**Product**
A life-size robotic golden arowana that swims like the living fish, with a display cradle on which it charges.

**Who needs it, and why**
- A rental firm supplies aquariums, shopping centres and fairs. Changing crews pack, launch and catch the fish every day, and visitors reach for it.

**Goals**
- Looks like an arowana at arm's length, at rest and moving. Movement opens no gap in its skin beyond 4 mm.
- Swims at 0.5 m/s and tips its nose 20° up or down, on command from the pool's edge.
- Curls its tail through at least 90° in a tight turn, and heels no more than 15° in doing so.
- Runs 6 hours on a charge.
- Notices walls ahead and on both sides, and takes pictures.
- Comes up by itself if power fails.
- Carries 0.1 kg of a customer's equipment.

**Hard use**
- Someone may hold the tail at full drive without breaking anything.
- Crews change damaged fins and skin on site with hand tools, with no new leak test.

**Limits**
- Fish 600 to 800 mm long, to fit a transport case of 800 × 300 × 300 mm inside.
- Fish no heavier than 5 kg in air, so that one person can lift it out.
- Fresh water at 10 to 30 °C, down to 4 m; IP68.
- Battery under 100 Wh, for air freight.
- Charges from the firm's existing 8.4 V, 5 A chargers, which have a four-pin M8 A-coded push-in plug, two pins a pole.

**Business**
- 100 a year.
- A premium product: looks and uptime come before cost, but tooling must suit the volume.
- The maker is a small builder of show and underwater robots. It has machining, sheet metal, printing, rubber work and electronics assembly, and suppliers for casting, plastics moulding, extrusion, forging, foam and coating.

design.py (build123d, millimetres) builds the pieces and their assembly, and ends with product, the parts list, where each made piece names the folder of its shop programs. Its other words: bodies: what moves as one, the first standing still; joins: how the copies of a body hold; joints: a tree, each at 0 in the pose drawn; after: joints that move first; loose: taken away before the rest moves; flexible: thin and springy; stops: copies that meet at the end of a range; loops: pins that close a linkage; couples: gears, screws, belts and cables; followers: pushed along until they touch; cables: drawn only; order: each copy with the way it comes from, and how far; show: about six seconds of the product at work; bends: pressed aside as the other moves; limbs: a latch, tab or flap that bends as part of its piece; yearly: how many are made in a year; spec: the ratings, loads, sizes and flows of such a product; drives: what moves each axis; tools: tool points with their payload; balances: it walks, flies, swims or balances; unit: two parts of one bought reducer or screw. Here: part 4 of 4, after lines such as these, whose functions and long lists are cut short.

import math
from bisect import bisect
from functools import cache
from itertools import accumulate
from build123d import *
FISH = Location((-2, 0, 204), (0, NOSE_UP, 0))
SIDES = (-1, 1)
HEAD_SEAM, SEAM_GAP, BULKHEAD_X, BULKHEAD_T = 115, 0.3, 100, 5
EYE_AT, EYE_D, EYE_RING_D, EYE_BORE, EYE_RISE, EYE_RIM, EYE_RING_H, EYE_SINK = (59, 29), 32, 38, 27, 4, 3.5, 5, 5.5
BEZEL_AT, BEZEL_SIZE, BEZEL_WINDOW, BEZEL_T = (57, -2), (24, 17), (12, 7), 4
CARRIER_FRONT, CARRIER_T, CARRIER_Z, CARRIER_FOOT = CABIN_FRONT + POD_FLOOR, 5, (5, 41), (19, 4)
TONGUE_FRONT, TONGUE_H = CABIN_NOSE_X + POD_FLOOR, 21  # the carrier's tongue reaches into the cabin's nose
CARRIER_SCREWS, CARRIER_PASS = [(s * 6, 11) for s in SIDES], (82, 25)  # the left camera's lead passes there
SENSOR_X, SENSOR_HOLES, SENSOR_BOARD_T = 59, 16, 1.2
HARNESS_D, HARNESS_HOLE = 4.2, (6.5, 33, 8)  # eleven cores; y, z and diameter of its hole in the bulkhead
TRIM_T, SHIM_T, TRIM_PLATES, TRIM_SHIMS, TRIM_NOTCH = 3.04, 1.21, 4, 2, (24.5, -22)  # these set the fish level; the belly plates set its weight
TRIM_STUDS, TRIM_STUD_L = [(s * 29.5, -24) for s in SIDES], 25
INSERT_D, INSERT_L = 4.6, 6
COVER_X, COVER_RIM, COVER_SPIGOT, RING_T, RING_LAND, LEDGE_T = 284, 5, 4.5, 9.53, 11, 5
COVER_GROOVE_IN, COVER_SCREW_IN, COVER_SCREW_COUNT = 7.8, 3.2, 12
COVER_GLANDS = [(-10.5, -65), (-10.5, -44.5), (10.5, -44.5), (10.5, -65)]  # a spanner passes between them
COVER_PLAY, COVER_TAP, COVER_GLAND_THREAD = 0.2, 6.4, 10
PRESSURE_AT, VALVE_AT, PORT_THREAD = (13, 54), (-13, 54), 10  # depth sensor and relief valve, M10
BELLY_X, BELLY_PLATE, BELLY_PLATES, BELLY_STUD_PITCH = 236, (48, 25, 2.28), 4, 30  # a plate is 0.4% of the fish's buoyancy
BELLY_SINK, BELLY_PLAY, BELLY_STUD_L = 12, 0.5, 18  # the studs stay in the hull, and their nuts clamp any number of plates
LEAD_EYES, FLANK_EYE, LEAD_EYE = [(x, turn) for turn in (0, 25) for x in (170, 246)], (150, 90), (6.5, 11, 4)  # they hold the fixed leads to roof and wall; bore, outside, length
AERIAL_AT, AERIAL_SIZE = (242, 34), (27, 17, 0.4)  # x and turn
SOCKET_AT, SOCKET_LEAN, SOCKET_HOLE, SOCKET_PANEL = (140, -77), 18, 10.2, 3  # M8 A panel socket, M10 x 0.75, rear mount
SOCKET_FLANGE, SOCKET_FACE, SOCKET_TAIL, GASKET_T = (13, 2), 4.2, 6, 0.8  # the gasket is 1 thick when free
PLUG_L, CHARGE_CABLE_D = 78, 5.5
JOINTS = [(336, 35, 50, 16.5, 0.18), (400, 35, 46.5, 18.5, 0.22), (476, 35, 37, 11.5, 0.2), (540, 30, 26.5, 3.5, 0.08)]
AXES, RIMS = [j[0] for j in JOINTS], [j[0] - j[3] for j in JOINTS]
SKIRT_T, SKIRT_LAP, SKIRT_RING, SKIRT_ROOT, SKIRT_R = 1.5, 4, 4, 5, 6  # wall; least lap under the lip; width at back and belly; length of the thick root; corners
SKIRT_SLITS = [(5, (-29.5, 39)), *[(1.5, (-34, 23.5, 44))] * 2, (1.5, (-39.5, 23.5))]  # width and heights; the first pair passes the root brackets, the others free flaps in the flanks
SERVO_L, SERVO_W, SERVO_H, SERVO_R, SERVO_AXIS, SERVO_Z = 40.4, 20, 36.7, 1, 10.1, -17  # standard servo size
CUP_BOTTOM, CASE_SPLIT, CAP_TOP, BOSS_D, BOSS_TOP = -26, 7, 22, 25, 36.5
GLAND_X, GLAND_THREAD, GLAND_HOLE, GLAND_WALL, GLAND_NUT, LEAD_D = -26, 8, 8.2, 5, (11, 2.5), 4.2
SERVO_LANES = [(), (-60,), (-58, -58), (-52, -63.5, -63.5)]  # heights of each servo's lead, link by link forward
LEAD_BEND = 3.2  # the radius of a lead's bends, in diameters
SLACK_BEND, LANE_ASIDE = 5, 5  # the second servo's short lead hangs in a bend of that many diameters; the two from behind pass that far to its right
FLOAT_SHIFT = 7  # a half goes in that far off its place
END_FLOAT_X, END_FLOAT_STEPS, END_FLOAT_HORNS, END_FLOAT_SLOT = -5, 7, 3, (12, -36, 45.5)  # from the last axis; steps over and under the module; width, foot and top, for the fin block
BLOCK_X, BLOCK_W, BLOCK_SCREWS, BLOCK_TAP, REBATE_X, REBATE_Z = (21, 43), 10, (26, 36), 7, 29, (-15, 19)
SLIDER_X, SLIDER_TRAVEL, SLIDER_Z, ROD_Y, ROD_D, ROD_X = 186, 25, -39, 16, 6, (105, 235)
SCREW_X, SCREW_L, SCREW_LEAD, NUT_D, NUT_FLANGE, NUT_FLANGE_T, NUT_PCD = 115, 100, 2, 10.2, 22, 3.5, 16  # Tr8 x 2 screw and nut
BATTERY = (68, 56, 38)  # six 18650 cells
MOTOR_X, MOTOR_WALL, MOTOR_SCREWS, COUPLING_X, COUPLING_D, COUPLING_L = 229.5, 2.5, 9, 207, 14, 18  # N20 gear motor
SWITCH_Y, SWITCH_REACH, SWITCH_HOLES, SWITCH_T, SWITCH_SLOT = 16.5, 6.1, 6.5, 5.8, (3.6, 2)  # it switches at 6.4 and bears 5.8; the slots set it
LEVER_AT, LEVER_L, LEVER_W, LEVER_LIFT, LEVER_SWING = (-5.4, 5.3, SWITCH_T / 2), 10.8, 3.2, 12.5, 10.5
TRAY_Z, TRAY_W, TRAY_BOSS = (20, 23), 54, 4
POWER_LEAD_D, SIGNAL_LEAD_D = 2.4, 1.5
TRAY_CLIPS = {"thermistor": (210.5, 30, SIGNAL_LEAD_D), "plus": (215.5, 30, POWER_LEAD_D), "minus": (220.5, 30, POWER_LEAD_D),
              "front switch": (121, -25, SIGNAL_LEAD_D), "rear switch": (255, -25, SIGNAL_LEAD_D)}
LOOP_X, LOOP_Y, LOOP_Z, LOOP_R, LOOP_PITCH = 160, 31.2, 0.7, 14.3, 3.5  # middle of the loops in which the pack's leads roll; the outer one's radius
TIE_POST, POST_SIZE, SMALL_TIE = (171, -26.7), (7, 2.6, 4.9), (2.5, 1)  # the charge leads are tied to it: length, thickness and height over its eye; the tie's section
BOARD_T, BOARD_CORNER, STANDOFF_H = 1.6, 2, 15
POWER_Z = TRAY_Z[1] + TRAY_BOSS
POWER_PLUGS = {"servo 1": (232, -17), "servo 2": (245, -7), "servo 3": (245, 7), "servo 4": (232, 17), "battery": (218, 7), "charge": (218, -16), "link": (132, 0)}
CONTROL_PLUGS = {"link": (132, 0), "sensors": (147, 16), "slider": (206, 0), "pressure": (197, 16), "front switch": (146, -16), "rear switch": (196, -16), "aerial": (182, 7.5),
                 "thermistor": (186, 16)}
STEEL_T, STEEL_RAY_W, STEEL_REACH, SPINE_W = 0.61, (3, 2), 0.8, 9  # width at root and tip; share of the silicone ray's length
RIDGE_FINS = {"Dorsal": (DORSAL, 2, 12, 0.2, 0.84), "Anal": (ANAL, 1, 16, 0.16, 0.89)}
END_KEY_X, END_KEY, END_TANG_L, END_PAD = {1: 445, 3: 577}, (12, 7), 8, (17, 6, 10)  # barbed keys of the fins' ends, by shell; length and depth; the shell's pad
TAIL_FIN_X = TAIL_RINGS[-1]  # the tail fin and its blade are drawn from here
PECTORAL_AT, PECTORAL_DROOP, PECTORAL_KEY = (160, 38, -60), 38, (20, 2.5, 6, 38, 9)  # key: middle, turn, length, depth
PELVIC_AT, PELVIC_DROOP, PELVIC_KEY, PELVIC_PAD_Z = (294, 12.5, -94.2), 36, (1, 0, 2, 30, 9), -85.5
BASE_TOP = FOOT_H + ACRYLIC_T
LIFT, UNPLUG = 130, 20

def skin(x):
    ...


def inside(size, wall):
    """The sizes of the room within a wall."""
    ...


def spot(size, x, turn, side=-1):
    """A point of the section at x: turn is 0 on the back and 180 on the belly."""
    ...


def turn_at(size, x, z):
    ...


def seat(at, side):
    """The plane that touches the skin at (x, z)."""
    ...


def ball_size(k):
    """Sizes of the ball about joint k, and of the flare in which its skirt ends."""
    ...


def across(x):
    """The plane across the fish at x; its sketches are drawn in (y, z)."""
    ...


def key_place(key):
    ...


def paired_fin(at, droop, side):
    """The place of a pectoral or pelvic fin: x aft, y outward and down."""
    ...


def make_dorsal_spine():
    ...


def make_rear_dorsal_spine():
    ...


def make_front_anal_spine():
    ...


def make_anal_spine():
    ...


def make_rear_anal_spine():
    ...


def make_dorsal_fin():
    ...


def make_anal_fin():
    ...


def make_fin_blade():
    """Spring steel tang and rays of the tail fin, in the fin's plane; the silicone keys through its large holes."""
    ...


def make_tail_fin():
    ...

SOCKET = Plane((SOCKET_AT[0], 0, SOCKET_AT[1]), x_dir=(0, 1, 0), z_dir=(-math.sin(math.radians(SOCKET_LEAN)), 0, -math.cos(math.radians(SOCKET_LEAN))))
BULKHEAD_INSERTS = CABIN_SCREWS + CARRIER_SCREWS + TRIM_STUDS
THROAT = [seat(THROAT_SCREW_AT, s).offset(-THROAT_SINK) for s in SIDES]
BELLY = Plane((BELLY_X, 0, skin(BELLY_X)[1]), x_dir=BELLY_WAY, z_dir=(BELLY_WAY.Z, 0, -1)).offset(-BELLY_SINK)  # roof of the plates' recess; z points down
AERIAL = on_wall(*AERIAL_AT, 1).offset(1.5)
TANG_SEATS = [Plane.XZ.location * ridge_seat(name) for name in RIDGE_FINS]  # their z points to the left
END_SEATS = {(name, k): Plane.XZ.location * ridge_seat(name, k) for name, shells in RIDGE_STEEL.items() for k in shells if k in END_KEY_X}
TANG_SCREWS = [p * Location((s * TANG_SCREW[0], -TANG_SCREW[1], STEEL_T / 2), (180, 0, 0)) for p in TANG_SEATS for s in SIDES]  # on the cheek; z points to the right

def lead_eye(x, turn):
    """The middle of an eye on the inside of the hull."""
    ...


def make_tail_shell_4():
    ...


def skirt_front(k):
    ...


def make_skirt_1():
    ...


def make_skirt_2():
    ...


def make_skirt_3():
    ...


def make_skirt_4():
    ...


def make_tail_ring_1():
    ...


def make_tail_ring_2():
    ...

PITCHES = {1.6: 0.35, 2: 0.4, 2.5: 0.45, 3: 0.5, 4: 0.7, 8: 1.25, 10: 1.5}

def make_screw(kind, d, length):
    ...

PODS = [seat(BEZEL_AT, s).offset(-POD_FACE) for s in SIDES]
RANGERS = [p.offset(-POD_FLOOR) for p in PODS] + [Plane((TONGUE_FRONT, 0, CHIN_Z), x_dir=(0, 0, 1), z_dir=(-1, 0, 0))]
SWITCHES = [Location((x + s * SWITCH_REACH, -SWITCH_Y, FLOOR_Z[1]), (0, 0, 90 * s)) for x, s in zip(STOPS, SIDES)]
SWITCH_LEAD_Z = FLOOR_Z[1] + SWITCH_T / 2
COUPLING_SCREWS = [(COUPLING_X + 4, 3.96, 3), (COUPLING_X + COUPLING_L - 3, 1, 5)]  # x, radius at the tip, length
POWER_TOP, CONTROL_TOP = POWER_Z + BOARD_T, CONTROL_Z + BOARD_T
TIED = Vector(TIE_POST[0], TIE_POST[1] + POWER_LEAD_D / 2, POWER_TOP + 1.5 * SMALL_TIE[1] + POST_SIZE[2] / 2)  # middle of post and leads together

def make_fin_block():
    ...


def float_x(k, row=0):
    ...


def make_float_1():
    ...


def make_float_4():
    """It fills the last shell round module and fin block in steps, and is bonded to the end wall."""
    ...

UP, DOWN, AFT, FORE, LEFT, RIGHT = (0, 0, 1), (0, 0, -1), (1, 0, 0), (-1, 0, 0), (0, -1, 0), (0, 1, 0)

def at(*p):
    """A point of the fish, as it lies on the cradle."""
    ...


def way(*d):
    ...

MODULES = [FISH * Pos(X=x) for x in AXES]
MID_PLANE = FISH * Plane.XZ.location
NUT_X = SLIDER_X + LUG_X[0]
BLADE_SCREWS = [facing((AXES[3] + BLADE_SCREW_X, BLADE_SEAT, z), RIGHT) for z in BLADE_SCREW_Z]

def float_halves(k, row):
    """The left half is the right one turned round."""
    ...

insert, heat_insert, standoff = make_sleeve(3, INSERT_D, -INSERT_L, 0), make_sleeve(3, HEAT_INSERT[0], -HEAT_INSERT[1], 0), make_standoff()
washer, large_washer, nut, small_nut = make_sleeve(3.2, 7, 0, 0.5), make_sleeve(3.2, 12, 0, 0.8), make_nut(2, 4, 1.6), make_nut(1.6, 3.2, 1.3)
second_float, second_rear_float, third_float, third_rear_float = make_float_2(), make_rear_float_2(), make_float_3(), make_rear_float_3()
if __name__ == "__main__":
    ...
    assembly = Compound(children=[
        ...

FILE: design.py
        FISH * make_tail_shell_4(),  # Fourth tail shell-1
        FISH * make_skirt_1(),  # First skirt-1
        FISH * make_skirt_2(),  # Second skirt-1
        FISH * make_skirt_3(),  # Third skirt-1
        FISH * make_skirt_4(),  # Fourth skirt-1
        FISH * across(float_x(0)).location * make_float_1(),  # First float-1
        *[p * second_float for p in float_halves(1, 0)],  # Second float
        *[p * second_rear_float for p in float_halves(1, 1)],  # Second rear float
        *[p * third_float for p in float_halves(2, 0)],  # Third float
        *[p * third_rear_float for p in float_halves(2, 1)],  # Third rear float
        FISH * across(AXES[3] + END_FLOAT_X).location * make_float_4(),  # Fourth float-1
        MID_PLANE * make_dorsal_fin(),  # Dorsal fin-1
        MID_PLANE * make_dorsal_spine(),  # Dorsal spine-1
        MID_PLANE * make_rear_dorsal_spine(),  # Rear dorsal spine-1
        MID_PLANE * make_anal_fin(),  # Anal fin-1
        MID_PLANE * make_front_anal_spine(),  # Front anal spine-1
        MID_PLANE * make_anal_spine(),  # Anal spine-1
        MID_PLANE * make_rear_anal_spine(),  # Rear anal spine-1
        *[FISH * p * insert for p in TANG_SCREWS],  # Tang insert

        *[FISH * p * Pos(Z=STEEL_T) * make_screw("button", 3, 6) for p in TANG_SCREWS],  # Tang screw
        MODULES[3] * make_fin_block(),  # Fin block-1
        FISH * make_tail_ring_1(),  # Front tail ring-1
        FISH * make_tail_ring_2(),  # Rear tail ring-1
        MID_PLANE * Pos(X=TAIL_FIN_X) * make_fin_blade(),  # Fin blade-1
        MID_PLANE * Pos(X=TAIL_FIN_X) * make_tail_fin(),  # Tail fin-1
        *[p * washer for p in BLADE_SCREWS],  # Fin washer
        *[p * Pos(Z=0.5) * make_screw("button", 3, 12) for p in BLADE_SCREWS],  # Fin screw
    ])


# ================================================================ the product
GOLD, AMBER = "#96601e paint", "#cf9440 plastic"
STAINLESS = "stainless steel 304"
LINKS = ["trunk", "first link", "second link", "third link", "fourth link"]
SERVOS = [("Root servo-1", "Root servo output-1")] + [(f"Servo-{k}", f"Servo output-{k}") for k in (1, 2, 3)]
ARMS = [(f"{n} upper arm-1", f"{n} lower arm-1") for n in ("First", "Second", "Third")] + [("Upper tail arm-1", "Lower tail arm-1")]
SHELLS, SKIRTS = ([f"{n} {piece}-1" for n in ("First", "Second", "Third", "Fourth")] for piece in ("tail shell", "skirt"))
SPINES = {"Dorsal": {2: "Dorsal spine-1", 3: "Rear dorsal spine-1"}, "Anal": {1: "Front anal spine-1", 2: "Anal spine-1", 3: "Rear anal spine-1"}}
FIN_ENDS = {f"{name.lower()} fin's {'front' if k < 2 else 'rear'}": (name, k) for name, k in END_SEATS}
FLAPS = {f"{tier} {flank} flap {k + 1}": (k, s, n) for k in (1, 2, 3) for flank, s in zip(("left", "right"), SIDES) for n, tier in enumerate(("lower", "upper")[:len(SKIRT_SLITS[k][1]) - 1])}
FLOATS = [["First float-1"], *[[f"{link} {name}-{k}" for name in ("float", "rear float") for k in (1, 2)] for link in ("Second", "Third")], ["Fourth float-1"]]


def copies(name, count, first=1):
    return [f"{name}-{k}" for k in range(first, first + count)]


def made(folder, material, finish, **more):
    return {"folder": folder, "material": material, "finish": finish, **more}


def screws(size, *names):
    return {name: {"bought": size, "material": STAINLESS, "finish": "stainless steel"} for name in names}


def unit(name, material, finish, grams, *threads):
    return {"bought": name, "material": material, "finish": finish, "grams": grams, **({"threads": list(threads)} if threads else {})}


def thread(male, d, start, end, pitch=None):
    return {"male": male, "d": d, "pitch": pitch or PITCHES[d], "from": list(start), "to": list(end)}


def put(names, source=None, travel=20, **more):
    """A step of the assembly; source is a direction of the fish."""
    return {"put": [names] if isinstance(names, str) else list(names), **({"from": way(*source), "travel": travel} if source else {}), **more}


def moved(names, *path):
    return put(names, path=[way(*p) for p in path])


def both_sides(name, travel):
    return [put(f"{name}-{k + 1}", (0, s, 0), travel) for k, s in enumerate(SIDES)]


def case_parts(k):
    """The copies of module k that stay with its case."""
    return ([f"{n}-{k + 1}" for n in ("Servo cup", "Servo cap", "Shaft seal", "Case O-ring", "Case gland", "Case gland O-ring", "Gland nut", "Servo buffer", "Stub")] + [SERVOS[k][0]]
            + [c for n, count in {"Bearing outer ring": 2, "Case screw": 2, "Case dowel": 2, "Pad dowel": 2, "Pad insert": 4, "Arm screw": 4}.items() for c in copies(n, count, count * k + 1)])


def link_parts(k):
    """The copies that joint k turns."""
    own = [f"{n}-{k + 1}" for n in ("Output shaft", "Pivot bush", "Shaft washer", "Shaft screw")] + copies("Bearing inner ring", 2, 2 * k + 1) + [SERVOS[k][1], *ARMS[k], SHELLS[k], SKIRTS[k]]
    own += FLOATS[k] + [*[c for n in RIDGE_FINS for c in (f"{n} fin-1", *SPINES[n].values())], *copies("Tang insert", 4), *copies("Tang screw", 4)] * (k == 2)
    if k < 3:
        return own + case_parts(k + 1) + copies("Shell washer", 4, 4 * k + 1) + copies("Shell screw", 4, 4 * k + 1)
    return own + ["Fin block-1", *copies("Arm screw", 4, 17), "Front tail ring-1", "Rear tail ring-1", "Fin blade-1", "Tail fin-1", *copies("Fin washer", 2), *copies("Fin screw", 2)]


def module_steps(k):
    """The bearings are pressed onto the shaft by their inner rings, and into the cap by their outer ones."""
    n = k + 1
    return [{"group": f"shaft {n}", "steps": [put(f"Output shaft-{n}"), *[put([f"Bearing outer ring-{j}", f"Bearing inner ring-{j}"], DOWN, 15) for j in (2 * n - 1, 2 * n)]]},
            {"group": f"cap {n}", "steps": [put(f"Servo cap-{n}"), put(copies("Pad insert", 2, 4 * k + 1), UP, 8), put(copies("Pad dowel", 2, 2 * k + 1), UP, 10),
                                            put(f"@shaft {n}", UP, 20), put(f"Shaft seal-{n}", UP, 12)]},
            {"group": f"module {n}", "steps": [put(f"Servo cup-{n}"), put(copies("Pad insert", 2, 4 * k + 3), DOWN, 8), put(copies("Case dowel", 2, 2 * k + 1), UP, 10), put(f"Stub-{n}", DOWN, 10),
                                               put(f"Gland nut-{n}", UP, 32), put(f"Case gland O-ring-{n}", DOWN, 10), put(f"Case gland-{n}", DOWN, 10), put(f"Servo buffer-{n}", UP, 30),
                                               put(SERVOS[k], UP, 30), put(f"Case O-ring-{n}", UP, 25), put(f"@cap {n}", UP, 25), put(copies("Case screw", 2, 2 * k + 1), UP, 40)]}]


def link_steps(k):
    """The next module or the fin block comes on its lower arm; then the upper arm, with the servo at its middle."""
    n, (upper, lower) = k + 1, ARMS[k]
    return [{"group": f"link {n}", "steps": [put(lower), put(f"Pivot bush-{n}", UP, 10), put(f"@module {n + 1}" if k < 3 else "Fin block-1", UP, 30), put(copies("Arm screw", 2, 4 * n + 3), DOWN, 15)]},
            moved(f"@link {n}", (0, 0, -5), (70, 0, 0)), moved(upper, (0, 0, 4), (90, 0, 0)), put(copies("Arm screw", 2, 4 * n + 1), UP, 15),
            put(f"Shaft washer-{n}", UP, 10), put(f"Shaft screw-{n}", UP, 12)]


def shell_steps(k):
    """A shell with its floats and skirt slides on over the finished skeleton, and comes off the same way."""
    if 0 < k < 3:
        floats = [moved(name, (0, FLOAT_SHIFT * (-1) ** n, 0), (110, 0, 0)) for n, name in enumerate(FLOATS[k])]
    else:
        floats = [put(FLOATS[k], FORE if k else AFT, 110)]
    inserts = [put(copies("Tang insert", 4), RIGHT, 40)] * (k == 2)
    return [{"group": f"shell {k + 1}", "steps": [put(SHELLS[k]), *inserts, *floats, put(SKIRTS[k], FORE, 10)]}, put(f"@shell {k + 1}", AFT, AXES[3] + BLOCK_X[1] + 50 - AXES[k]),
            *[put(copies(name, 4, 4 * k + 1), AFT, 12) for name in ("Shell washer", "Shell screw") if k < 3]]


def ranger_steps(k):
    out = tuple(RANGERS[k].z_dir)
    return [put(f"Infrared ranger-{k + 1}", out, 10), put(copies("Ranger screw", 2, 2 * k + 1), out, 14), put(f"Ranger baffle-{k + 1}", out, 10)]


def cast_fin(group, steel, fin):
    return {"group": group, "steps": [put(steel), put(fin, in_place="poured")]}  # pressed and cured round the steel in its mould


def fin_steps(names, at, key, droop):
    return [put(name, tuple(Plane(paired_fin(at, droop, s) * key_place(key)).y_dir), 20) for name, s in zip(names, SIDES)]


def fin_end(title, name, k):
    """The end of the dorsal or anal fin that is keyed to shell k; it folds over the joint between that shell and the third."""
    axis, swing, *_ = JOINTS[max(k, 2)]
    x0, x1 = sorted((axis, axis + 120 * (k - 2)))
    return {"name": title, "of": f"{name} fin-1", "box": [[x0, -150, -10], [x1, 150, 10]], "at": at(axis, 0, skin(axis)[RIDGE_FINS[name][1]]), "axis": way(*UP), "range": [-swing, swing],
            "with": [SPINES[name][k]]}


def flap(title, k, side, tier):
    """A flank of skirt k between two slits; on the inside of a bend the servo case folds it outward, about the line between their ends."""
    (low, high), root = SKIRT_SLITS[k][1][tier:tier + 2], RIMS[k] - SKIRT_ROOT / 2 - 0.5
    size = inside(ball_size(k), SKIRT_T)
    foot, top = (spot(size, root, turn_at(size, root, z), side) for z in (low, high))
    return {"name": title, "of": SKIRTS[k], "box": [[skirt_front(k), min(0, side * 60), low], [root, max(0, side * 60), high]],
            "at": at(*foot), "axis": way(*(foot - top).normalized() * side), "range": [0, 85]}


def lead(d, finish, *points):
    """A cable through (body, point, direction), in the fish's frame."""
    return {"d": d, "finish": finish, "through": [[b, at(*p), way(*Vector(v).normalized())] for b, p, v in points]}


def rounded(d, *corners, body="trunk", diameters=LEAD_BEND):
    """The points of a lead that runs from corner to corner in arcs."""
    corners, radius = [Vector(c) for c in corners], diameters * d
    points = [(corners[0], corners[1] - corners[0])]
    for a, b, c in zip(corners, corners[1:], corners[2:]):
        u, v = (b - a).normalized(), (c - b).normalized()
        turn, inward = math.radians(u.get_angle(v)), (v - u * u.dot(v)).normalized()
        start, steps = b - u * radius * math.tan(turn / 2), math.ceil(turn / 0.55)
        points += [(start + (u * math.sin(t) + inward * (1 - math.cos(t))) * radius, u * math.cos(t) + inward * math.sin(t)) for t in (turn * k / steps for k in range(steps + 1))]
    points.append((corners[-1], corners[-1] - corners[-2]))
    return [(body, tuple(p), tuple(v)) for k, (p, v) in enumerate(points) if not k or (p - points[k - 1][0]).length > 0.5]


def dry_lead(d, finish, *corners):
    return lead(d, finish, *rounded(d, *corners))


ROOF_EYES, WALL_EYES = ([lead_eye(*p) for p in pair] for pair in (LEAD_EYES[:2], LEAD_EYES[2:]))
FRONT_CLIP, REAR_CLIP = (Vector(TRAY_CLIPS[f"{n} switch"][:2]) for n in ("front", "rear"))
HOLE_Y, HOLE_Z, _ = HARNESS_HOLE


def into_plug(name, z, plugs=CONTROL_PLUGS, top=CONTROL_TOP):
    """The last corner of a lead, at that height over a plug, and its end on the board."""
    return (*plugs[name], z), (*plugs[name], top)


def servo_lead(k):
    """From a servo down through its gland, free under the joints ahead, through the cover and up to the power board."""
    x, (y, z), name = AXES[k] + GLAND_X, COVER_GLANDS[k], f"servo {k + 1}"
    side, over = math.copysign(1, y), POWER_TOP + 31
    rise = [(255.2, y, z), (260, y, over)] if k in (0, 3) else [(260.5, y, z), (260.5, y, -27), (272, side * 6, 3), (272, side * 6, over)]
    hull = [*rise, *into_plug(name, over, POWER_PLUGS, POWER_TOP)]
    if not k:
        return dry_lead(LEAD_D, "black rubber", (x, 0, SERVO_Z), (x, 0, CUP_BOTTOM - 16), (x, y, z), *hull)
    own, *lanes = SERVO_LANES[k]
    diameters = SLACK_BEND if k == 1 else LEAD_BEND
    drop = rounded(LEAD_D, (x, 0, SERVO_Z), (x, 0, own), (x - diameters * LEAD_D, 0, own), body=LINKS[k], diameters=diameters)
    spans = [(LINKS[j], (AXES[j] - 34, LANE_ASIDE if j == 1 else 0, lane), FORE) for j, lane in zip(range(k - 1, 0, -1), lanes)]
    return lead(LEAD_D, "black rubber", *drop, *spans, *rounded(LEAD_D, (COVER_X + 12, y, z), *hull))


def battery_lead(k, name, finish, *ending):
    """One of the pack's three leads: it rolls in a flat loop beside the pack as the slider moves, and rises through its clip."""
    (x, y, d), r = TRAY_CLIPS[name], LOOP_R - k * LOOP_PITCH
    low, high = LOOP_Z - r, LOOP_Z + r
    return lead(d, finish, *rounded(d, (SLIDER_X + 18, BATTERY[1] / 2, low), (SLIDER_X + 12, LOOP_Y, low), (SLIDER_X, LOOP_Y, low), body="slider"),
                ("trunk", (LOOP_X - r, LOOP_Y, LOOP_Z), UP), *rounded(d, (LOOP_X, LOOP_Y, high), (x, LOOP_Y, high), (x, y, TRAY_Z[0] + 0.3), (x, y, POWER_Z), *ending))


def switch_lead(name, start, ending):
    """From an end switch up through its clip to the control board."""
    x, y, d = TRAY_CLIPS[name]
    return dry_lead(d, "yellow plastic", *start, (x, y, 38), *ending, *into_plug(name, 53))


def charge_lead(finish, s):
    """One pole, up the left wall and through its eyes. The length behind them lets the drawer come out; going in, the tray's post draws it straight, above the pack."""
    tail, off, (x, y) = SOCKET.offset(-SOCKET_PANEL - GASKET_T - SOCKET_FLANGE[1] - SOCKET_TAIL).origin, Vector(1.3 * s, 0, 0), POWER_PLUGS["charge"]
    flank, tied = lead_eye(*FLANK_EYE), TIED + Vector(0, POST_SIZE[1] / 2, -s * POST_SIZE[2] / 4)
    wall = [tail, tail - SOCKET.z_dir * 8, (148, -25, -58), flank - Vector(0, 0, 18), flank + Vector(0, 0, 17), (150, -34, 48)]
    front, rear = (p + Vector(0, s, -s) for p in WALL_EYES)
    fold = [front - Vector(20 - 1.3 * s, 0, 1), front + Vector(12, 0, 0), rear - Vector(12, 0, 0), rear + Vector(12.5 - 1.3 * s, 0, 0), (258.5 - 1.3 * s, -31, 55 + 1.3 * s),
            (158 - 1.3 * s, tied.Y, 56 + 1.3 * s), (158 - 1.3 * s, tied.Y, tied.Z)]
    pin, rise, over = x - 2 * s, x + 17 + 1.5 * s, 50.5 + 1.4 * s
    return dry_lead(POWER_LEAD_D, finish, *[Vector(p) + off for p in wall], *fold, (rise, tied.Y, tied.Z), (rise, -21, over), (pin, y, over), (pin, y, POWER_TOP))


def sensor_lead(*points):
    """From a sensor to the harness in the bulkhead's hole."""
    return lead(1.2, "grey plastic", *[("trunk", p, v) for p, v in points], ("trunk", (BULKHEAD_X - 8, HOLE_Y, HOLE_Z), AFT))


def wave(phase, swing=(14, 18, 22, 26), offset=0):
    """The tail's shape at that phase of a beat; each joint lags 50 degrees behind the one ahead."""
    return {f"J{k + 1}": round(offset + a * math.sin(math.radians(phase - 50 * k)), 1) for k, a in enumerate(swing)}


SERVO_NAMES = [f"digital robot servo without ears, 40.4 x 20 x 36.7, metal gears, potentiometer, potted 4.2 mm polyurethane flexing lead out of its floor, settable torque limit and release when blocked, 7.4 V (8.4 at most), {n}" for n in ("4 A, 3.2 N m", "2.6 A, 2 N m")]
MOTOR_NAME, SCREW_NAME = "micro metal gear motor N20, 6 V, 500 rpm, encoder", "lead screw Tr8 x 2, 100 long, with flanged nut"
SWITCH_NAME, SOCKET_NAME = "subminiature microswitch with lever, 13 x 6, 3 A, PCB", "circular connector M8 A, 4 pins, panel, rear mount, 30 V, 3 A, potted, IP68 unmated"
M3_INSERT = unit("knurled brass insert M3 x 6, 4.6 across, for bonding", "brass", "brass", 0.5, thread(False, 3, (0, 0, 0), (0, 0, -INSERT_L)))
PORT = thread(True, 10, (0, 0, 0), (0, 0, -PORT_THREAD))

product = {
    "name": "Robotic golden arowana",
    "yearly": 100,
    "pieces": {
        **{n: made(n.lower().replace(" ", "_"), "acrylic", "clear") for n in ("Base", "Rail", "Front saddle", "Middle saddle", "Rear saddle", "Side window", "Front window", "Ranger window")},
        "Ranger baffle": made("ranger_baffle", "foam", "black rubber"),
        "Saddle pad": made("saddle_pad", "rubber EPDM", "black rubber"),
        "Head cover": made("head_cover", "resin", GOLD),  # all wet prints are of a tough resin, sealed with epoxy under the paint
        "Hull": made("hull", "resin", GOLD),
        **{s[:-2]: made(f"tail_shell_{k + 1}", "resin", GOLD) for k, s in enumerate(SHELLS)},
        **{s[:-2]: made(f"skirt_{k + 1}", "silicone", "#96601e plastic") for k, s in enumerate(SKIRTS)},
        "Front tail ring": made("tail_ring_1", "resin", GOLD),
        "Rear tail ring": made("tail_ring_2", "resin", GOLD),
        "Eye ring": made("eye_ring", "brass C360", "brass"),
        "Eye": made("eye", "acrylic", "#241a26 clear"),  # smoked, so that the camera looks out unseen
        "Sensor bezel": made("sensor_bezel", "resin", "#d2b038 paint"),
        "Pectoral fin": made("pectoral_fin", "silicone", AMBER),
        "Pelvic fin": made("pelvic_fin", "silicone", AMBER),
        "Dorsal fin": made("dorsal_fin", "silicone", "#96823a plastic"),
        "Anal fin": made("anal_fin", "silicone", "#8c4636 plastic"),
        "Tail fin": made("tail_fin", "silicone", "#a8683a plastic"),
        **{n: made(n.lower().replace(" ", "_"), "stainless spring steel 301", "stainless steel")
           for n in ("Fin blade", "Pectoral spine", "Pelvic spine", *(c[:-2] for spines in SPINES.values() for c in spines.values()))},
        "Fin block": made("fin_block", "aluminium 6061-T6", "anodised aluminium"),
        "Sensor cabin": made("sensor_cabin", "resin", "black plastic"),
        "Sensor carrier": made("sensor_carrier", "PETG", "grey plastic"),
        "Hull ring": made("hull_ring", "aluminium 6061-T6", "anodised aluminium"),
        "Hull cover": made("hull_cover", "aluminium 6061-T6", "anodised aluminium"),
        "Slider frame": made("slider_frame", "PETG", "grey plastic"),
        "Tray": made("tray", "PETG", "grey plastic"),
        "End plate": made("end_plate", "acetal (POM)", "white plastic"),
        "Slider table": made("slider_table", "brass C360", "brass"),
        "Power board": made("power_board", "FR4", "green plastic"),
        "Control board": made("control_board", "FR4", "green plastic"),
        "Servo cup": made("servo_cup", "acetal (POM)", "black plastic"),
        "Servo cap": made("servo_cap", "acetal (POM)", "black plastic"),
        "Output shaft": made("output_shaft", "stainless steel 316", "stainless steel"),
        "Stub": made("stub", "stainless steel 316", "stainless steel"),
        "Pivot bush": made("pivot_bush", "acetal (POM)", "white plastic"),
        **{n: made(n.lower().replace(" ", "_"), "aluminium 5052-H32", "anodised aluminium") for n in ("Root bracket", "Lower root bracket", *(c[:-2] for pair in ARMS for c in pair))},
        "Trim plate": made("trim_plate", STAINLESS, "stainless steel"),
        "Trim shim": made("trim_shim", STAINLESS, "stainless steel"),
        "Keel": made("keel", STAINLESS, "stainless steel"),
        "Belly plate": made("belly_plate", STAINLESS, "stainless steel"),
        **{n: made(folder, "foam", "yellow plastic") for n, folder in (("First float", "float_1"), ("Second float", "float_2"), ("Second rear float", "rear_float_2"),
                                                                       ("Third float", "float_3"), ("Third rear float", "rear_float_3"), ("Fourth float", "float_4"))},

        "Root servo": unit(SERVO_NAMES[0], "aluminium", "red plastic", 64),
        "Root servo output": unit(SERVO_NAMES[0], "steel", "steel", 1.2),
        "Servo": unit(SERVO_NAMES[1], "aluminium", "red plastic", 59),
        "Servo output": unit(SERVO_NAMES[1], "steel", "steel", 1.2),
        "Bearing inner ring": {"bought": "BEARING 688", "material": "stainless steel 420"},
        "Bearing outer ring": {"bought": "BEARING 688", "material": "stainless steel 420"},
        "Shaft seal": unit("rotary shaft seal 12 x 18 x 4, NBR, stainless spring", "rubber NBR", "black rubber", 0.9),
        "Case O-ring": unit("O-ring 41 x 1, EPDM", "rubber EPDM", "black rubber", 0.1),
        "Cabin O-ring": unit("O-ring 50 x 2, EPDM", "rubber EPDM", "black rubber", 0.6),
        "Hull O-ring": unit("O-ring 114 x 2, EPDM", "rubber EPDM", "black rubber", 1.3),  # stretched 1.7% onto the groove's inner wall
        **dict.fromkeys(("Sensor O-ring", "Valve O-ring", "Servo buffer"), unit("O-ring 11 x 1.5, EPDM", "rubber EPDM", "black rubber", 0.08)),
        "Socket gasket": unit("flat sealing ring 10 x 13 x 1, EPDM", "rubber EPDM", "black rubber", 0.06),
        **dict.fromkeys(("Case gland O-ring", "Cover gland O-ring"), unit("O-ring 8.5 x 1, EPDM", "rubber EPDM", "black rubber", 0.03)),
        "Harness seal": unit("ribbed silicone cable seal for an 8 mm hole, 5 long, cable 4.2 mm", "silicone", "blue plastic", 0.26),
        **{n: unit(f"brass cable gland M8 x 1.25, thread {long} long, cable 3 to 5 mm, IP68", "brass", "nickel", 6, thread(True, 8, (0, 0, 0), (0, 0, -long)))
           for n, long in (("Case gland", GLAND_THREAD), ("Cover gland", COVER_GLAND_THREAD))},
        **dict.fromkeys(("Bulkhead insert", "Cabin insert", "Throat insert", "Belly insert", "Tang insert"), M3_INSERT),
        "Gland nut": unit("gland lock nut M8 x 1.25, 11 across flats, 2.5 high", "brass", "nickel", 1.2, thread(False, 8, (0, 0, 0), (0, 0, GLAND_NUT[1]))),
        "Slider motor": unit(MOTOR_NAME, "steel", "zinc steel", 10.5, *[thread(False, 1.6, (s * MOTOR_SCREWS / 2, 0, 0), (s * MOTOR_SCREWS / 2, 0, -1.5)) for s in SIDES]),
        "Slider motor shaft": unit(MOTOR_NAME, "steel", "steel", 0.8),
        "Coupling": unit("rigid shaft coupling 3 to 8 mm, 14 x 18", "aluminium", "aluminium", 6, *[thread(False, 3, (x, -r, 0), (x, -COUPLING_D / 2, 0)) for x, r, _ in COUPLING_SCREWS]),
        "Lead screw": unit(SCREW_NAME, STAINLESS, "stainless steel", 31),
        "Lead nut": unit(SCREW_NAME, "brass", "brass", 9),
        "Guide rod": unit("ground stainless shaft 6 f8 x 130, with a groove for an E-clip", "stainless steel 420", "stainless steel", 28.5),
        "End switch": unit(SWITCH_NAME, "pbt", "black plastic", 0.45),
        "End switch terminals": unit(SWITCH_NAME, "brass", "silver-plated", 0.066),
        "End switch lever": unit(SWITCH_NAME, "stainless steel 301", "stainless steel", 0.1),
        "Battery": unit("lithium-ion battery pack 2S3P 18650, 7.4 V 10 Ah, 15 A, with protection board, keyed XT30 plug and a thermistor on its own plug", "cells in shrink sleeve", "blue plastic", 295),
        "Battery tie": {**unit("cable tie 4.8 x 250", "PA6", "black plastic", 1.5), "flexible": True},
        "Lead tie": {**unit("cable tie 2.5 x 100", "PA6", "black plastic", 0.15), "flexible": True},
        "Infrared ranger": unit("infrared distance sensor module, 3.3 V 26 mA, I2C, with enable pin", "FR4", "black plastic", 1.5),
        "Camera": unit("serial JPEG camera module 18 x 18, 3.3 V 60 mA", "FR4", "black plastic", 3),
        "Pressure sensor": unit("depth sensor 2 bar in an M10 housing, 3.3 V 2 mA, I2C", "aluminium", "red paint", 7, PORT),
        "Relief valve": unit("pressure relief valve M10 for underwater housings, opens at 0.5 bar, with vacuum test plug", "aluminium", "anodised aluminium", 6, PORT),
        "Aerial": unit("self-adhesive foil aerial 433 MHz, 27 x 17, 50 ohms, with 1.13 mm coaxial lead and U.FL plug", "polyimide", "black plastic", 1),
        "Charging socket": unit(SOCKET_NAME, "brass", "black plastic", 7, thread(True, 10, (0, 0, -SOCKET_PANEL), (0, 0, SOCKET_FACE), 0.75)),
        "Socket nut": unit(SOCKET_NAME, "brass", "nickel", 1, thread(False, 10, (0, 0, 0), (0, 0, 2.5), 0.75)),
        "Charging plug": unit("push-in cable plug M8 A, 4 pins, in soft polyurethane on the charger's lead, 30 V, 3 A", "TPU", "black plastic", 14),
        "Foot": unit("rubber foot 20 x 10, screw hole M4, with steel washer", "rubber", "black rubber", 3.4),
        "Standoff": unit("male-female hexagon standoff M3 x 15 + 6, brass", "brass", "brass", 3, thread(True, 3, (0, 0, 0), (0, 0, -6)), thread(False, 3, (0, 0, STANDOFF_H), (0, 0, STANDOFF_H - 7))),
        "Tray insert": {"bought": "INSERT M3x5"}, "Pad insert": {"bought": "INSERT M3x5"},
        "Shaft washer": unit("large washer 3.2 x 12 x 0.8", STAINLESS, "stainless steel", 0.65),
        **screws("ISO7089 M3", "Shell washer", "Fin washer", "Trim washer"), **screws("ISO4032 M2", "Sensor nut"), **screws("ISO4032 M1.6", "Switch nut"),
        **screws("ISO2338 3x10", "Pad dowel", "Case dowel"), **screws("DIN6799 4", "Rod clip"),
        **screws("ISO7380 M3x6", "Board screw", "Tang screw"), **screws("ISO7380 M3x8", "Head screw", "Throat screw", "Shaft screw", "Arm screw", "Shell screw", "Nut screw"),
        **screws("ISO7380 M3x10", "Cabin screw"), **screws("ISO7380 M3x12", "Fin screw"), **screws("ISO7380 M4x8", "Root screw"),
        **screws("ISO4762 M2.5x20", "Case screw"), **screws("ISO4762 M3x8", "Carrier screw"), **screws("ISO4762 M3x10", "Cover screw"), **screws("ISO4762 M3x20", "Frame screw"),
        **screws(f"ROD M3x{TRIM_STUD_L}", "Trim stud"), **screws(f"ROD M3x{BELLY_STUD_L}", "Belly stud"), **screws("ISO4032 M3", "Trim nut", "Belly nut"),
        **screws("ISO7045 M1.6x4", "Motor screw"), **screws("ISO7045 M1.6x12", "Switch screw"), **screws("ISO7045 M2x10", "Sensor screw"), **screws("ISO7045 M4x10", "Foot screw"),
        **screws("ISO4026 M3x3", "Short set screw"), **screws("ISO4026 M3x5", "Long set screw"),
        **screws("TAPPING 2.2x6.5", "Ranger screw"), **screws("TAPPING 2.9x9.5", "Tray screw"), **screws("TAPPING 2.9x13", "End plate screw"),
    },
    "bodies": {
        "cradle": ["Base-1"],
        "trunk": ["Hull-1", "Head cover-1", "Harness seal-1", "Keel-1", "Charging socket-1", "Socket gasket-1", "Socket nut-1", "Hull ring-1", "Sensor cabin-1", "Front window-1", "Cabin O-ring-1", "Sensor carrier-1",
                  "Hull cover-1", "Hull O-ring-1", "Pressure sensor-1", "Sensor O-ring-1", "Relief valve-1", "Valve O-ring-1", "Aerial-1", "Root bracket-1", "Lower root bracket-1",
                  "Slider frame-1", "Slider motor-1", "End plate-1", "Tray-1", "Lead tie-1", "Power board-1", "Control board-1",
                  *case_parts(0), *[c for name, count in {
                      "Eye ring": 2, "Eye": 2, "Sensor bezel": 2, "Head screw": 2, "Bulkhead insert": len(BULKHEAD_INSERTS), "Pectoral fin": 2, "Pelvic fin": 2, "Trim plate": TRIM_PLATES, "Trim shim": TRIM_SHIMS,
                      "Throat screw": 2, "Throat insert": 2, "Belly plate": BELLY_PLATES, "Belly stud": 2, "Belly nut": 2, "Belly insert": 2, "Pectoral spine": 2, "Pelvic spine": 2, "Rod clip": 2,
                      "Trim washer": 2, "Trim stud": 2, "Trim nut": 2, "Cabin insert": 2, "Side window": 2, "Cabin screw": 6, "Carrier screw": 2, "Camera": 2, "Sensor screw": 2, "Sensor nut": 2,
                      "Infrared ranger": 3, "Ranger screw": 6, "Ranger baffle": 3, "Ranger window": 2,
                      "Cover screw": COVER_SCREW_COUNT, "Cover gland": 4, "Cover gland O-ring": 4, "Root screw": 4, "Frame screw": 4, "Motor screw": 2, "Guide rod": 2, "End switch": 2,
                      "End switch terminals": 2, "Switch screw": 4, "Switch nut": 4, "End plate screw": 2, "Tray screw": 4, "Tray insert": 6, "Standoff": 4, "Board screw": 6}.items()
                      for c in copies(name, count)]],
        **{LINKS[k + 1]: link_parts(k) for k in range(4)},
        "slider": ["Slider table-1", "Lead nut-1", "Battery-1", *copies("Nut screw", 2), *copies("Battery tie", 2)],
        "lead screw": ["Lead screw-1", "Coupling-1", "Slider motor shaft-1", "Short set screw-1", "Long set screw-1"],
        "front lever": ["End switch lever-1"], "rear lever": ["End switch lever-2"],
        "plug": ["Charging plug-1"],
    },
    "joins": [
        *[[c, "Base-1", "glue"] for c in ("Rail-1", "Rail-2", "Front saddle-1", "Middle saddle-1", "Rear saddle-1")],
        *[[c, "Middle saddle-1", "glue"] for c in copies("Saddle pad", 2)],
        *[[f"{a}-{k}", b if "-" in b else f"{b}-{k}", how] for k in (1, 2) for a, b, how in (
            ("Eye ring", "Head cover-1", "glue"), ("Eye", "Eye ring", "glue"), ("Sensor bezel", "Head cover-1", "glue"), ("Side window", "Sensor cabin-1", "glue"),
            ("Ranger window", "Sensor cabin-1", "glue"), ("Cabin insert", "Sensor cabin-1", "glue"), ("Pectoral fin", "Hull-1", "snap"), ("Pelvic fin", "Hull-1", "snap"),
            ("Pectoral fin", "Pectoral spine", "overmould"), ("Pelvic fin", "Pelvic spine", "overmould"), ("Throat insert", "Hull-1", "glue"), ("Belly insert", "Hull-1", "glue"),
            ("Battery tie", "Battery-1", "tie"), ("Battery tie", "Slider table-1", "tie"))],
        ["Front window-1", "Sensor cabin-1", "glue"], ["Harness seal-1", "Hull-1", "press"], ["Lead tie-1", "Tray-1", "tie"],
        *[[f"Ranger baffle-{k}", f"Infrared ranger-{k}", "glue"] for k in (1, 2, 3)],
        *[[skirt, shell, "snap"] for skirt, shell in zip(SKIRTS, SHELLS)],
        *[[c, "Hull-1", "glue"] for c in ("Keel-1", "Hull ring-1", "Aerial-1", *copies("Bulkhead insert", len(BULKHEAD_INSERTS)))],
        *[[c, "Tray-1", "press"] for c in copies("Tray insert", 6)],  # these and the pads' inserts are knurled, and melted in
        *[[f"Pad insert-{k + 1}", f"Servo {'cup' if k % 4 > 1 else 'cap'}-{k // 4 + 1}", "press"] for k in range(16)],
        *[[f"{a}-{k}", f"{b}-{k}", "press"] for k in (1, 2, 3, 4) for a, b in (("Shaft seal", "Servo cap"), ("Stub", "Servo cup"))],
        *[[f"{a}-{k + 1}", f"{b}-{k // 2 + 1}", "press"] for k in range(8)
          for a, b in (("Bearing outer ring", "Servo cap"), ("Bearing inner ring", "Output shaft"), ("Pad dowel", "Servo cap"), ("Case dowel", "Servo cup"))],
        *[[f"{name}-{k + 1}", link, "press"] for k in range(4) for name, link in zip(("Output shaft", "Pivot bush"), ARMS[k])],
        *[[c, SHELLS[k] if n < 2 else FLOATS[k][n - 2], "glue"] for k in range(4) for n, c in enumerate(FLOATS[k])],
        *[[c, SHELLS[2], "glue"] for c in copies("Tang insert", 4)],
        *[[f"{n} fin-1", c, "overmould"] for n in RIDGE_FINS for c in SPINES[n].values()], ["Tail fin-1", "Fin blade-1", "overmould"],
    ],
    "joints": [
        {"name": "unplug", "type": "slide", "on": "cradle", "moves": "plug", "at": at(*SOCKET.origin), "axis": way(*SOCKET.z_dir), "range": [0, UNPLUG], "loose": True},  # its nose grips in the socket
        {"name": "lift", "type": "slide", "on": "cradle", "moves": "trunk", "at": at(SLIDER_X, 0, 0), "axis": list(UP), "range": [0, LIFT], "loose": True, "after": {"unplug": UNPLUG}},
        *[{"name": f"J{k + 1}", "type": "hinge", "on": LINKS[k], "moves": LINKS[k + 1], "at": at(x, 0, 0), "axis": way(*UP), "range": [-swing, swing], "after": {"unplug": UNPLUG, "lift": LIFT}}
          for k, (x, swing, *_) in enumerate(JOINTS)],
        {"name": "pitch slider", "type": "slide", "on": "trunk", "moves": "slider", "at": at(NUT_X, 0, SLIDER_Z), "axis": way(*AFT), "range": [-SLIDER_TRAVEL, SLIDER_TRAVEL]},
        {"name": "lead screw", "type": "hinge", "on": "trunk", "moves": "lead screw", "at": at(COUPLING_X, 0, SLIDER_Z), "axis": way(*AFT)},
        *[{"name": f"{n} switch", "type": "hinge", "on": "trunk", "moves": f"{n} lever", "at": at(*(p * Pos(*LEVER_AT)).position), "axis": way(*DOWN), "range": [0, LEVER_SWING]}
          for n, p in zip(("front", "rear"), SWITCHES)],
    ],
    "stops": [{"joint": "lift", "at": 0, "between": ["Hull-1", "Saddle pad-1"]},
              *[{"joint": "pitch slider", "at": s * SLIDER_TRAVEL, "between": ["Slider table-1", "Slider frame-1"]} for s in SIDES]],
    "couples": [{"follows": "lead screw", "drive": "pitch slider", "ratio": -360 / SCREW_LEAD, "between": ["Lead screw-1", "Lead nut-1"], "unit": True}],
    "limbs": [*[fin_end(title, *end) for title, end in FIN_ENDS.items()], *[flap(title, *flank) for title, flank in FLAPS.items()]],
    "loops": [{"between": [title, LINKS[k + 1]], "type": "ball", "at": at(*(END_SEATS[name, k] * Pos(Y=-END_KEY[1] / 2)).position)} for title, (name, k) in FIN_ENDS.items()],  # the keys
    "followers": [*[{"joint": f"{n} switch", "between": [f"End switch lever-{k + 1}", "Slider table-1"], "toward": -1} for k, n in enumerate(("front", "rear"))],
                  *[{"joint": title, "between": [title, *copies("Servo cup", 2, k), *copies("Servo cap", 2, k), *ARMS[k - 1]], "toward": -1} for title, (k, *_) in FLAPS.items()]],
    "bends": [[SKIRTS[0], c] for c in ("Root bracket-1", "Lower root bracket-1", *copies("Cover gland", 2, 2))],
    "drives": [
        {"joint": "J1", "by": list(SERVOS[0]), "rated": 1.05, "peak": 3.2, "speed": 460, "brake": False},
        *[{"joint": f"J{k + 1}", "by": list(SERVOS[k]), "rated": 0.65, "peak": 2, "speed": 375, "brake": False} for k in (1, 2, 3)],
        {"joint": "pitch slider", "by": ["Slider motor-1", "Slider motor shaft-1"], "rated": 6, "peak": 24, "speed": 16, "brake": False},  # the screw locks itself
    ],
    "tools": [{"on": "Hull-1", "at": at(*BELLY.origin), "payload_kg": 0.1}],  # carried in place of belly and trim plates
    "balances": True,

    # Rails
    #   Battery, 7.4 V (8.4 V full), 15 A: pack with its own protection -> battery leads -> 15 A fuse -> main transistor, which holds itself on -> reverse guard.
    #   Servo rail, 7.4 V, 11.8 A with all four stalled: behind a further transistor, which the controller holds on; it lets go on an overload, a leak, a low battery or a plugged charger.
    #   Logic feed, 7.4 V, 0.7 A: 1 A fuse -> diode -> link lead -> slider driver, and the control board's converter.
    #     The charger feeds it too, by a fuse and a diode of its own: plugging in starts the controller, also with the fish off or its pack flat, and leaves the servo rail dead.
    #   Logic, 3.3 V, 0.3 A: controller, inertial unit, radio, sounder, encoder and sensors.
    #   Charger, 5 A to 8.4 V, on two pins a pole: plug -> socket -> two charge leads of 1 mm2 -> ideal diode, which keeps the wet pins dead -> fuse -> battery.
    #     The diode's two transistors pass only a trickle unless the controller allows the charge: pack at 0 to 45 C by its thermistor, hull dry and at no rising pressure.
    #     The sounder, heard through the sealed hull, and the radio tell that a charge has begun, has ended or is refused.
    # Loads
    #   Servos J1 (4 A) and J2 to J4 (2.6 A each), each with its own driver and potentiometer: servo leads, 3 x 0.34 mm2, to the power board.
    #     Each has a resettable fuse (1.5 A; 1.1 A) that bears its rated current and its peaks, and cuts a stall within seconds.
    #     Each is set to half its stall torque, and to let go once its joint is blocked.
    #   Slider motor (0.4 A, pulsed to 6 V) and encoder: slider lead to the control board's driver. End switches: one two-core lead each to its inputs.
    #   Rangers and cameras: sensor leads and harness to the control board, which wakes the rangers one by one and gives each its address. Depth sensor, thermistor and aerial: their own leads.
    #   Leaks: a humidity and pressure sensor on the control board. There are no brakes and no fan.
    #   Start and stop: a 20 x 10 magnet held to the right gill cover closes the start reed; held to the left one it closes the stop reed, which cuts every rail behind the fuse.
    #     The tail beats only on a command by radio, and is stopped the same way before the fish is caught.
    # Leads pass glands and seal with bare contacts, and get their plugs after. Charge leads, harness and aerial lead hang in eyes under the roof, with folds that let the drawer come out.
    # The drawer's own leads lie in the tray's clips, inside the ring's bore.
    # The second servo's lead is clamped with 94 mm between its glands, so that it flexes on 4.5 diameters or more over all of J1's range.
    "cables": [
        *[servo_lead(k) for k in range(4)],
        battery_lead(0, "thermistor", "white plastic", (208, 21.5, 52), *into_plug("thermistor", 52)),
        *[battery_lead(k, name, finish, *[(TRAY_CLIPS[name][0], y, z) for y, z in ((21, 52), (POWER_PLUGS["battery"][1], 52), (POWER_PLUGS["battery"][1], POWER_TOP))])
          for k, name, finish in ((1, "plus", "red plastic"), (2, "minus", "black plastic"))],
        charge_lead("red plastic", 1), charge_lead("black plastic", -1),
        dry_lead(2.2, "grey plastic", (*POWER_PLUGS["link"], POWER_TOP + 1.2), (117.7, 0, POWER_TOP + 1.2), (117.7, 0, CONTROL_TOP + 1.2), (*CONTROL_PLUGS["link"], CONTROL_TOP + 1.2)),
        dry_lead(2.2, "grey plastic", (MOTOR_X + 26.5, 0, SLIDER_Z + 5), (MOTOR_X + 26.5, 0, 60), *into_plug("slider", 60)),
        dry_lead(2, "grey plastic", (COVER_X - PORT_THREAD, *PRESSURE_AT), (268, *PRESSURE_AT), (258, 10, 66), (215, 10, 66), *into_plug("pressure", 59)),
        switch_lead("front switch", [(FRONT_CLIP.X, -SWITCH_Y - 5, SWITCH_LEAD_Z), FRONT_CLIP + Vector(0, 0, -42)], [(127, -19, 53)]),
        switch_lead("rear switch", [(SWITCHES[1].position.X + 4.5, -SWITCH_Y, SWITCH_LEAD_Z), (REAR_CLIP.X, -SWITCH_Y, SWITCH_LEAD_Z), (REAR_CLIP.X, -SWITCH_Y, -24), REAR_CLIP],
                    [(240, -26.5, 38), (214, -26.5, 38), (206, -21.5, 53)]),
        dry_lead(HARNESS_D, "grey plastic", (BULKHEAD_X - 8, HOLE_Y, HOLE_Z), (119, HOLE_Y, HOLE_Z), (126, 5, 58), ROOF_EYES[0] - Vector(12, 0, 0), ROOF_EYES[0] + Vector(12, 0, 0),
                 ROOF_EYES[1] - Vector(12, 0, 0), ROOF_EYES[1] + Vector(15, 0, 0), (261, 23, 63), *into_plug("sensors", 65)),
        dry_lead(1.13, "grey plastic", *[(AERIAL.location * Pos(AERIAL_SIZE[0] / 2 + x, 0, 1)).position for x in (-2, 4)], (259.5, 30, 58), (158, 25, 60),
                 (158, CONTROL_PLUGS["aerial"][1], 53), *into_plug("aerial", 53)),
        sensor_lead(((SENSOR_X + 9, 3.3, EYE_AT[1] + 3), AFT)),
        sensor_lead(((SENSOR_X + 9, -3.3, EYE_AT[1]), AFT), ((75, -7, 27), (1, 0, -0.3)), ((CARRIER_PASS[0], 0, CARRIER_PASS[1]), RIGHT)),
        *[sensor_lead(*[(tuple(p.offset(-depth).origin), tuple(-p.z_dir)) for depth in (0, reach)], ((x, 6, 14), UP)) for p, reach, x in zip(RANGERS, (22, 13), (78, 82))],
        sensor_lead(*[((x, 5, 16), AFT) for x in (TONGUE_FRONT, CARRIER_FRONT)], ((68, 8.5, 15), AFT), ((83, 9, 25), (0.6, 0, 1))),
        {"d": CHARGE_CABLE_D, "finish": "black rubber", "through": [["plug", at(*SOCKET.offset(SOCKET_FACE + PLUG_L).origin), way(*SOCKET.z_dir)], ["cradle", [91, -24, BASE_TOP + 3.5], [-0.25, -1, 0]],
                                                                    ["cradle", [82, -62, BASE_TOP + 3], [-0.15, -1, -0.1]], ["cradle", [76, -150, CHARGE_CABLE_D / 2], [0, -1, 0]]]},
    ],
    "order": [
        put("Base-1"), {"put": copies("Foot", 4), "from": list(DOWN), "travel": 10}, {"put": copies("Foot screw", 4), "from": list(DOWN), "travel": 20},
        {"put": copies("Rail", 2), "from": list(UP), "travel": 20}, {"put": ["Front saddle-1", "Middle saddle-1", "Rear saddle-1"], "from": list(UP), "travel": 90},
        {"put": copies("Saddle pad", 2), "from": list(UP), "travel": 50},
        *[step for k in range(4) for step in module_steps(k)],
        {"group": "table", "steps": [put("Slider table-1"), put(["Lead nut-1", "Lead screw-1"], FORE, 80), put(copies("Nut screw", 2), FORE, 12), put("Battery-1", UP, 10),
                                     put(copies("Battery tie", 2), in_place="tied")]},
        {"group": "boards", "steps": [put("Tray-1"), put(copies("Tray insert", 6), UP, 8), put("Power board-1", UP, 10), put(copies("Standoff", 4), UP, 10), put("Control board-1", UP, 10),
                                      put(copies("Board screw", 6), UP, 10), put("Lead tie-1", in_place="tied")]},
        {"group": "root", "steps": [put("@module 1"), put("Root bracket-1", UP, 10), put(copies("Arm screw", 2), UP, 15), put("Lower root bracket-1", DOWN, 25), put(copies("Arm screw", 2, 3), DOWN, 15)]},
        {"group": "drawer", "steps": [
            put("Hull cover-1"), put("Hull O-ring-1", FORE, 10), put([*copies("Cover gland O-ring", 4), "Sensor O-ring-1", "Valve O-ring-1"], AFT, 5), put(copies("Cover gland", 4), AFT, 13),
            put(["Pressure sensor-1", "Relief valve-1"], AFT, 12), put("@root", AFT, 20), put(copies("Root screw", 4), AFT, 12), *[step for k in range(4) for step in link_steps(k)],
            put("Slider frame-1", FORE, 10), put(copies("Frame screw", 4), FORE, 22), moved(["Slider motor-1", "Slider motor shaft-1"], (11, 0, 0), (0, 0, 20)),
            put(copies("Motor screw", 2), FORE, 8), put("Coupling-1", FORE, 10), put("Long set screw-1", LEFT, 8),
            *[put([f"End switch{part}-{k}" for part in ("", " lever", " terminals")], UP, 10) for k in (1, 2)], put(copies("Switch screw", 4), UP, 14), put(copies("Switch nut", 4), DOWN, 6),
            moved("@table", (-10, 0, 0), (0, 0, 40)), put("Short set screw-1", LEFT, 6),
            put(copies("Guide rod", 2), FORE, 130), put("End plate-1", FORE, 15), put(copies("End plate screw", 2), FORE, 16), put(copies("Rod clip", 2), UP, 10),
            put("@boards", UP, 20), put(copies("Tray screw", 4), UP, 14)]},
        {"group": "sensors", "steps": [put("Sensor carrier-1"), *both_sides("Camera", 10), put(copies("Sensor screw", 2), LEFT, 12), put(copies("Sensor nut", 2), RIGHT, 6), *ranger_steps(2)]},
        {"group": "cabin", "steps": [put("Sensor cabin-1"), *both_sides("Cabin insert", 10), *both_sides("Side window", 10), put("Front window-1", FORE, 10),
                                     *[step for k, p in enumerate(PODS) for step in (*ranger_steps(k), put(f"Ranger window-{k + 1}", tuple(p.z_dir), 10))], put("Cabin O-ring-1", AFT, 10)]},
        {"group": "head", "steps": [put("Head cover-1"), *[put(f"{name}-{k + 1}", tuple(seat(place, s).z_dir), 12)
                                                           for name, place in (("Eye ring", EYE_AT), ("Eye", EYE_AT), ("Sensor bezel", BEZEL_AT)) for k, s in enumerate(SIDES)]]},
        cast_fin("cast tail fin", "Fin blade-1", "Tail fin-1"), *[cast_fin(f"{n.lower()} fin", SPINES[n].values(), f"{n} fin-1") for n in RIDGE_FINS],
        *[cast_fin(f"{n.lower()} fin {k}", f"{n} spine-{k}", f"{n} fin-{k}") for n in ("Pectoral", "Pelvic") for k in (1, 2)],
        {"group": "tail fin", "steps": [put("@cast tail fin"), put("Rear tail ring-1", FORE, 45), put("Front tail ring-1", FORE, 40)]},
        {"group": "socket", "steps": [put("Charging socket-1"), put("Socket gasket-1", tuple(SOCKET.z_dir), 12)]},
        {"group": "fish", "steps": [
            put("Hull-1"), put(copies("Bulkhead insert", len(BULKHEAD_INSERTS)), FORE, 10), *[put(f"Throat insert-{k + 1}", tuple(p.z_dir), 10) for k, p in enumerate(THROAT)],
            put(copies("Belly insert", 2), tuple(BELLY.z_dir), 22), moved("@socket", tuple(SOCKET.z_dir * -24), (200, 0, 0)), put("Socket nut-1", tuple(SOCKET.z_dir), 12),
            moved("Keel-1", (0, 0, 20), (180, 0, 0)), moved("Aerial-1", tuple(AERIAL.z_dir * 30), (120, 0, 0)), put("Hull ring-1", AFT, 70),
            put("Harness seal-1", FORE, 10), put("@sensors", FORE, 20), put(copies("Carrier screw", 2), FORE, 12), put("@cabin", FORE, 85), put(copies("Cabin screw", 6), FORE, 14),
            put("@drawer", AFT, 230), put(copies("Cover screw", COVER_SCREW_COUNT), AFT, 14),
            *[step for k in range(4) for step in shell_steps(k)], put("@tail fin", AFT, 35), put(copies("Fin washer", 2), RIGHT, 20), put(copies("Fin screw", 2), RIGHT, 30),
            *[put(f"@{n.lower()} fin", tuple(Plane(p).y_dir), 20) for n, p in zip(RIDGE_FINS, TANG_SEATS)], put(copies("Tang screw", 4), RIGHT, 40),
            *fin_steps(("@pectoral fin 1", "@pectoral fin 2"), PECTORAL_AT, PECTORAL_KEY, PECTORAL_DROOP), *fin_steps(("@pelvic fin 1", "@pelvic fin 2"), PELVIC_AT, PELVIC_KEY, PELVIC_DROOP),
            *[put(c, tuple(BELLY.z_dir), 20) for c in (copies("Belly stud", 2), *copies("Belly plate", BELLY_PLATES), copies("Belly nut", 2))], put(copies("Trim stud", 2), FORE, 10),
            *[moved(c, (INSERT_L - TRIM_STUD_L - 0.5 + min(n, TRIM_PLATES) * TRIM_T, 0, 0), (0, 0, -90)) for n, c in enumerate(copies("Trim plate", TRIM_PLATES) + copies("Trim shim", TRIM_SHIMS)[::-1])],
            put(copies("Trim washer", 2), FORE, 10), put(copies("Trim nut", 2), FORE, 10), put("@head", FORE, 100), *both_sides("Head screw", 30),
            *[put(f"Throat screw-{k + 1}", tuple(p.z_dir), 12) for k, p in enumerate(THROAT)]]},
        {"put": ["@fish"], "from": list(UP), "travel": LIFT}, put("Charging plug-1", tuple(SOCKET.z_dir), UNPLUG),
    ],
    "show": [
        {"move": {"unplug": UNPLUG}, "seconds": 0.4}, {"move": {"lift": LIFT}, "seconds": 0.9},
        *[{"move": {**wave(45 * k), "pitch slider": -SLIDER_TRAVEL * k / 16}, "seconds": 0.13, "steady": True} for k in range(1, 17)],
        *[{"move": {**wave(45 * k, (12, 12, 12, 10), 20 * math.sin(math.pi * k / 16)), "pitch slider": SLIDER_TRAVEL * (k / 12 - 1)}, "seconds": 0.15, "steady": True} for k in range(1, 17)],
        {"move": {"J1": 0, "J2": 0, "J3": 0, "J4": 0, "pitch slider": 0}, "seconds": 0.6},
    ],
    "spec": {"grams": 6300, "size": [715, None, None], "volts": 7.4, "watts": 9, "ip": 68, "run_hours": 6,
             "loads": [{"joint": f"J{k + 1}", "newton_metres": stall} for k, stall in enumerate((3.2, 2, 2, 2))]},
}
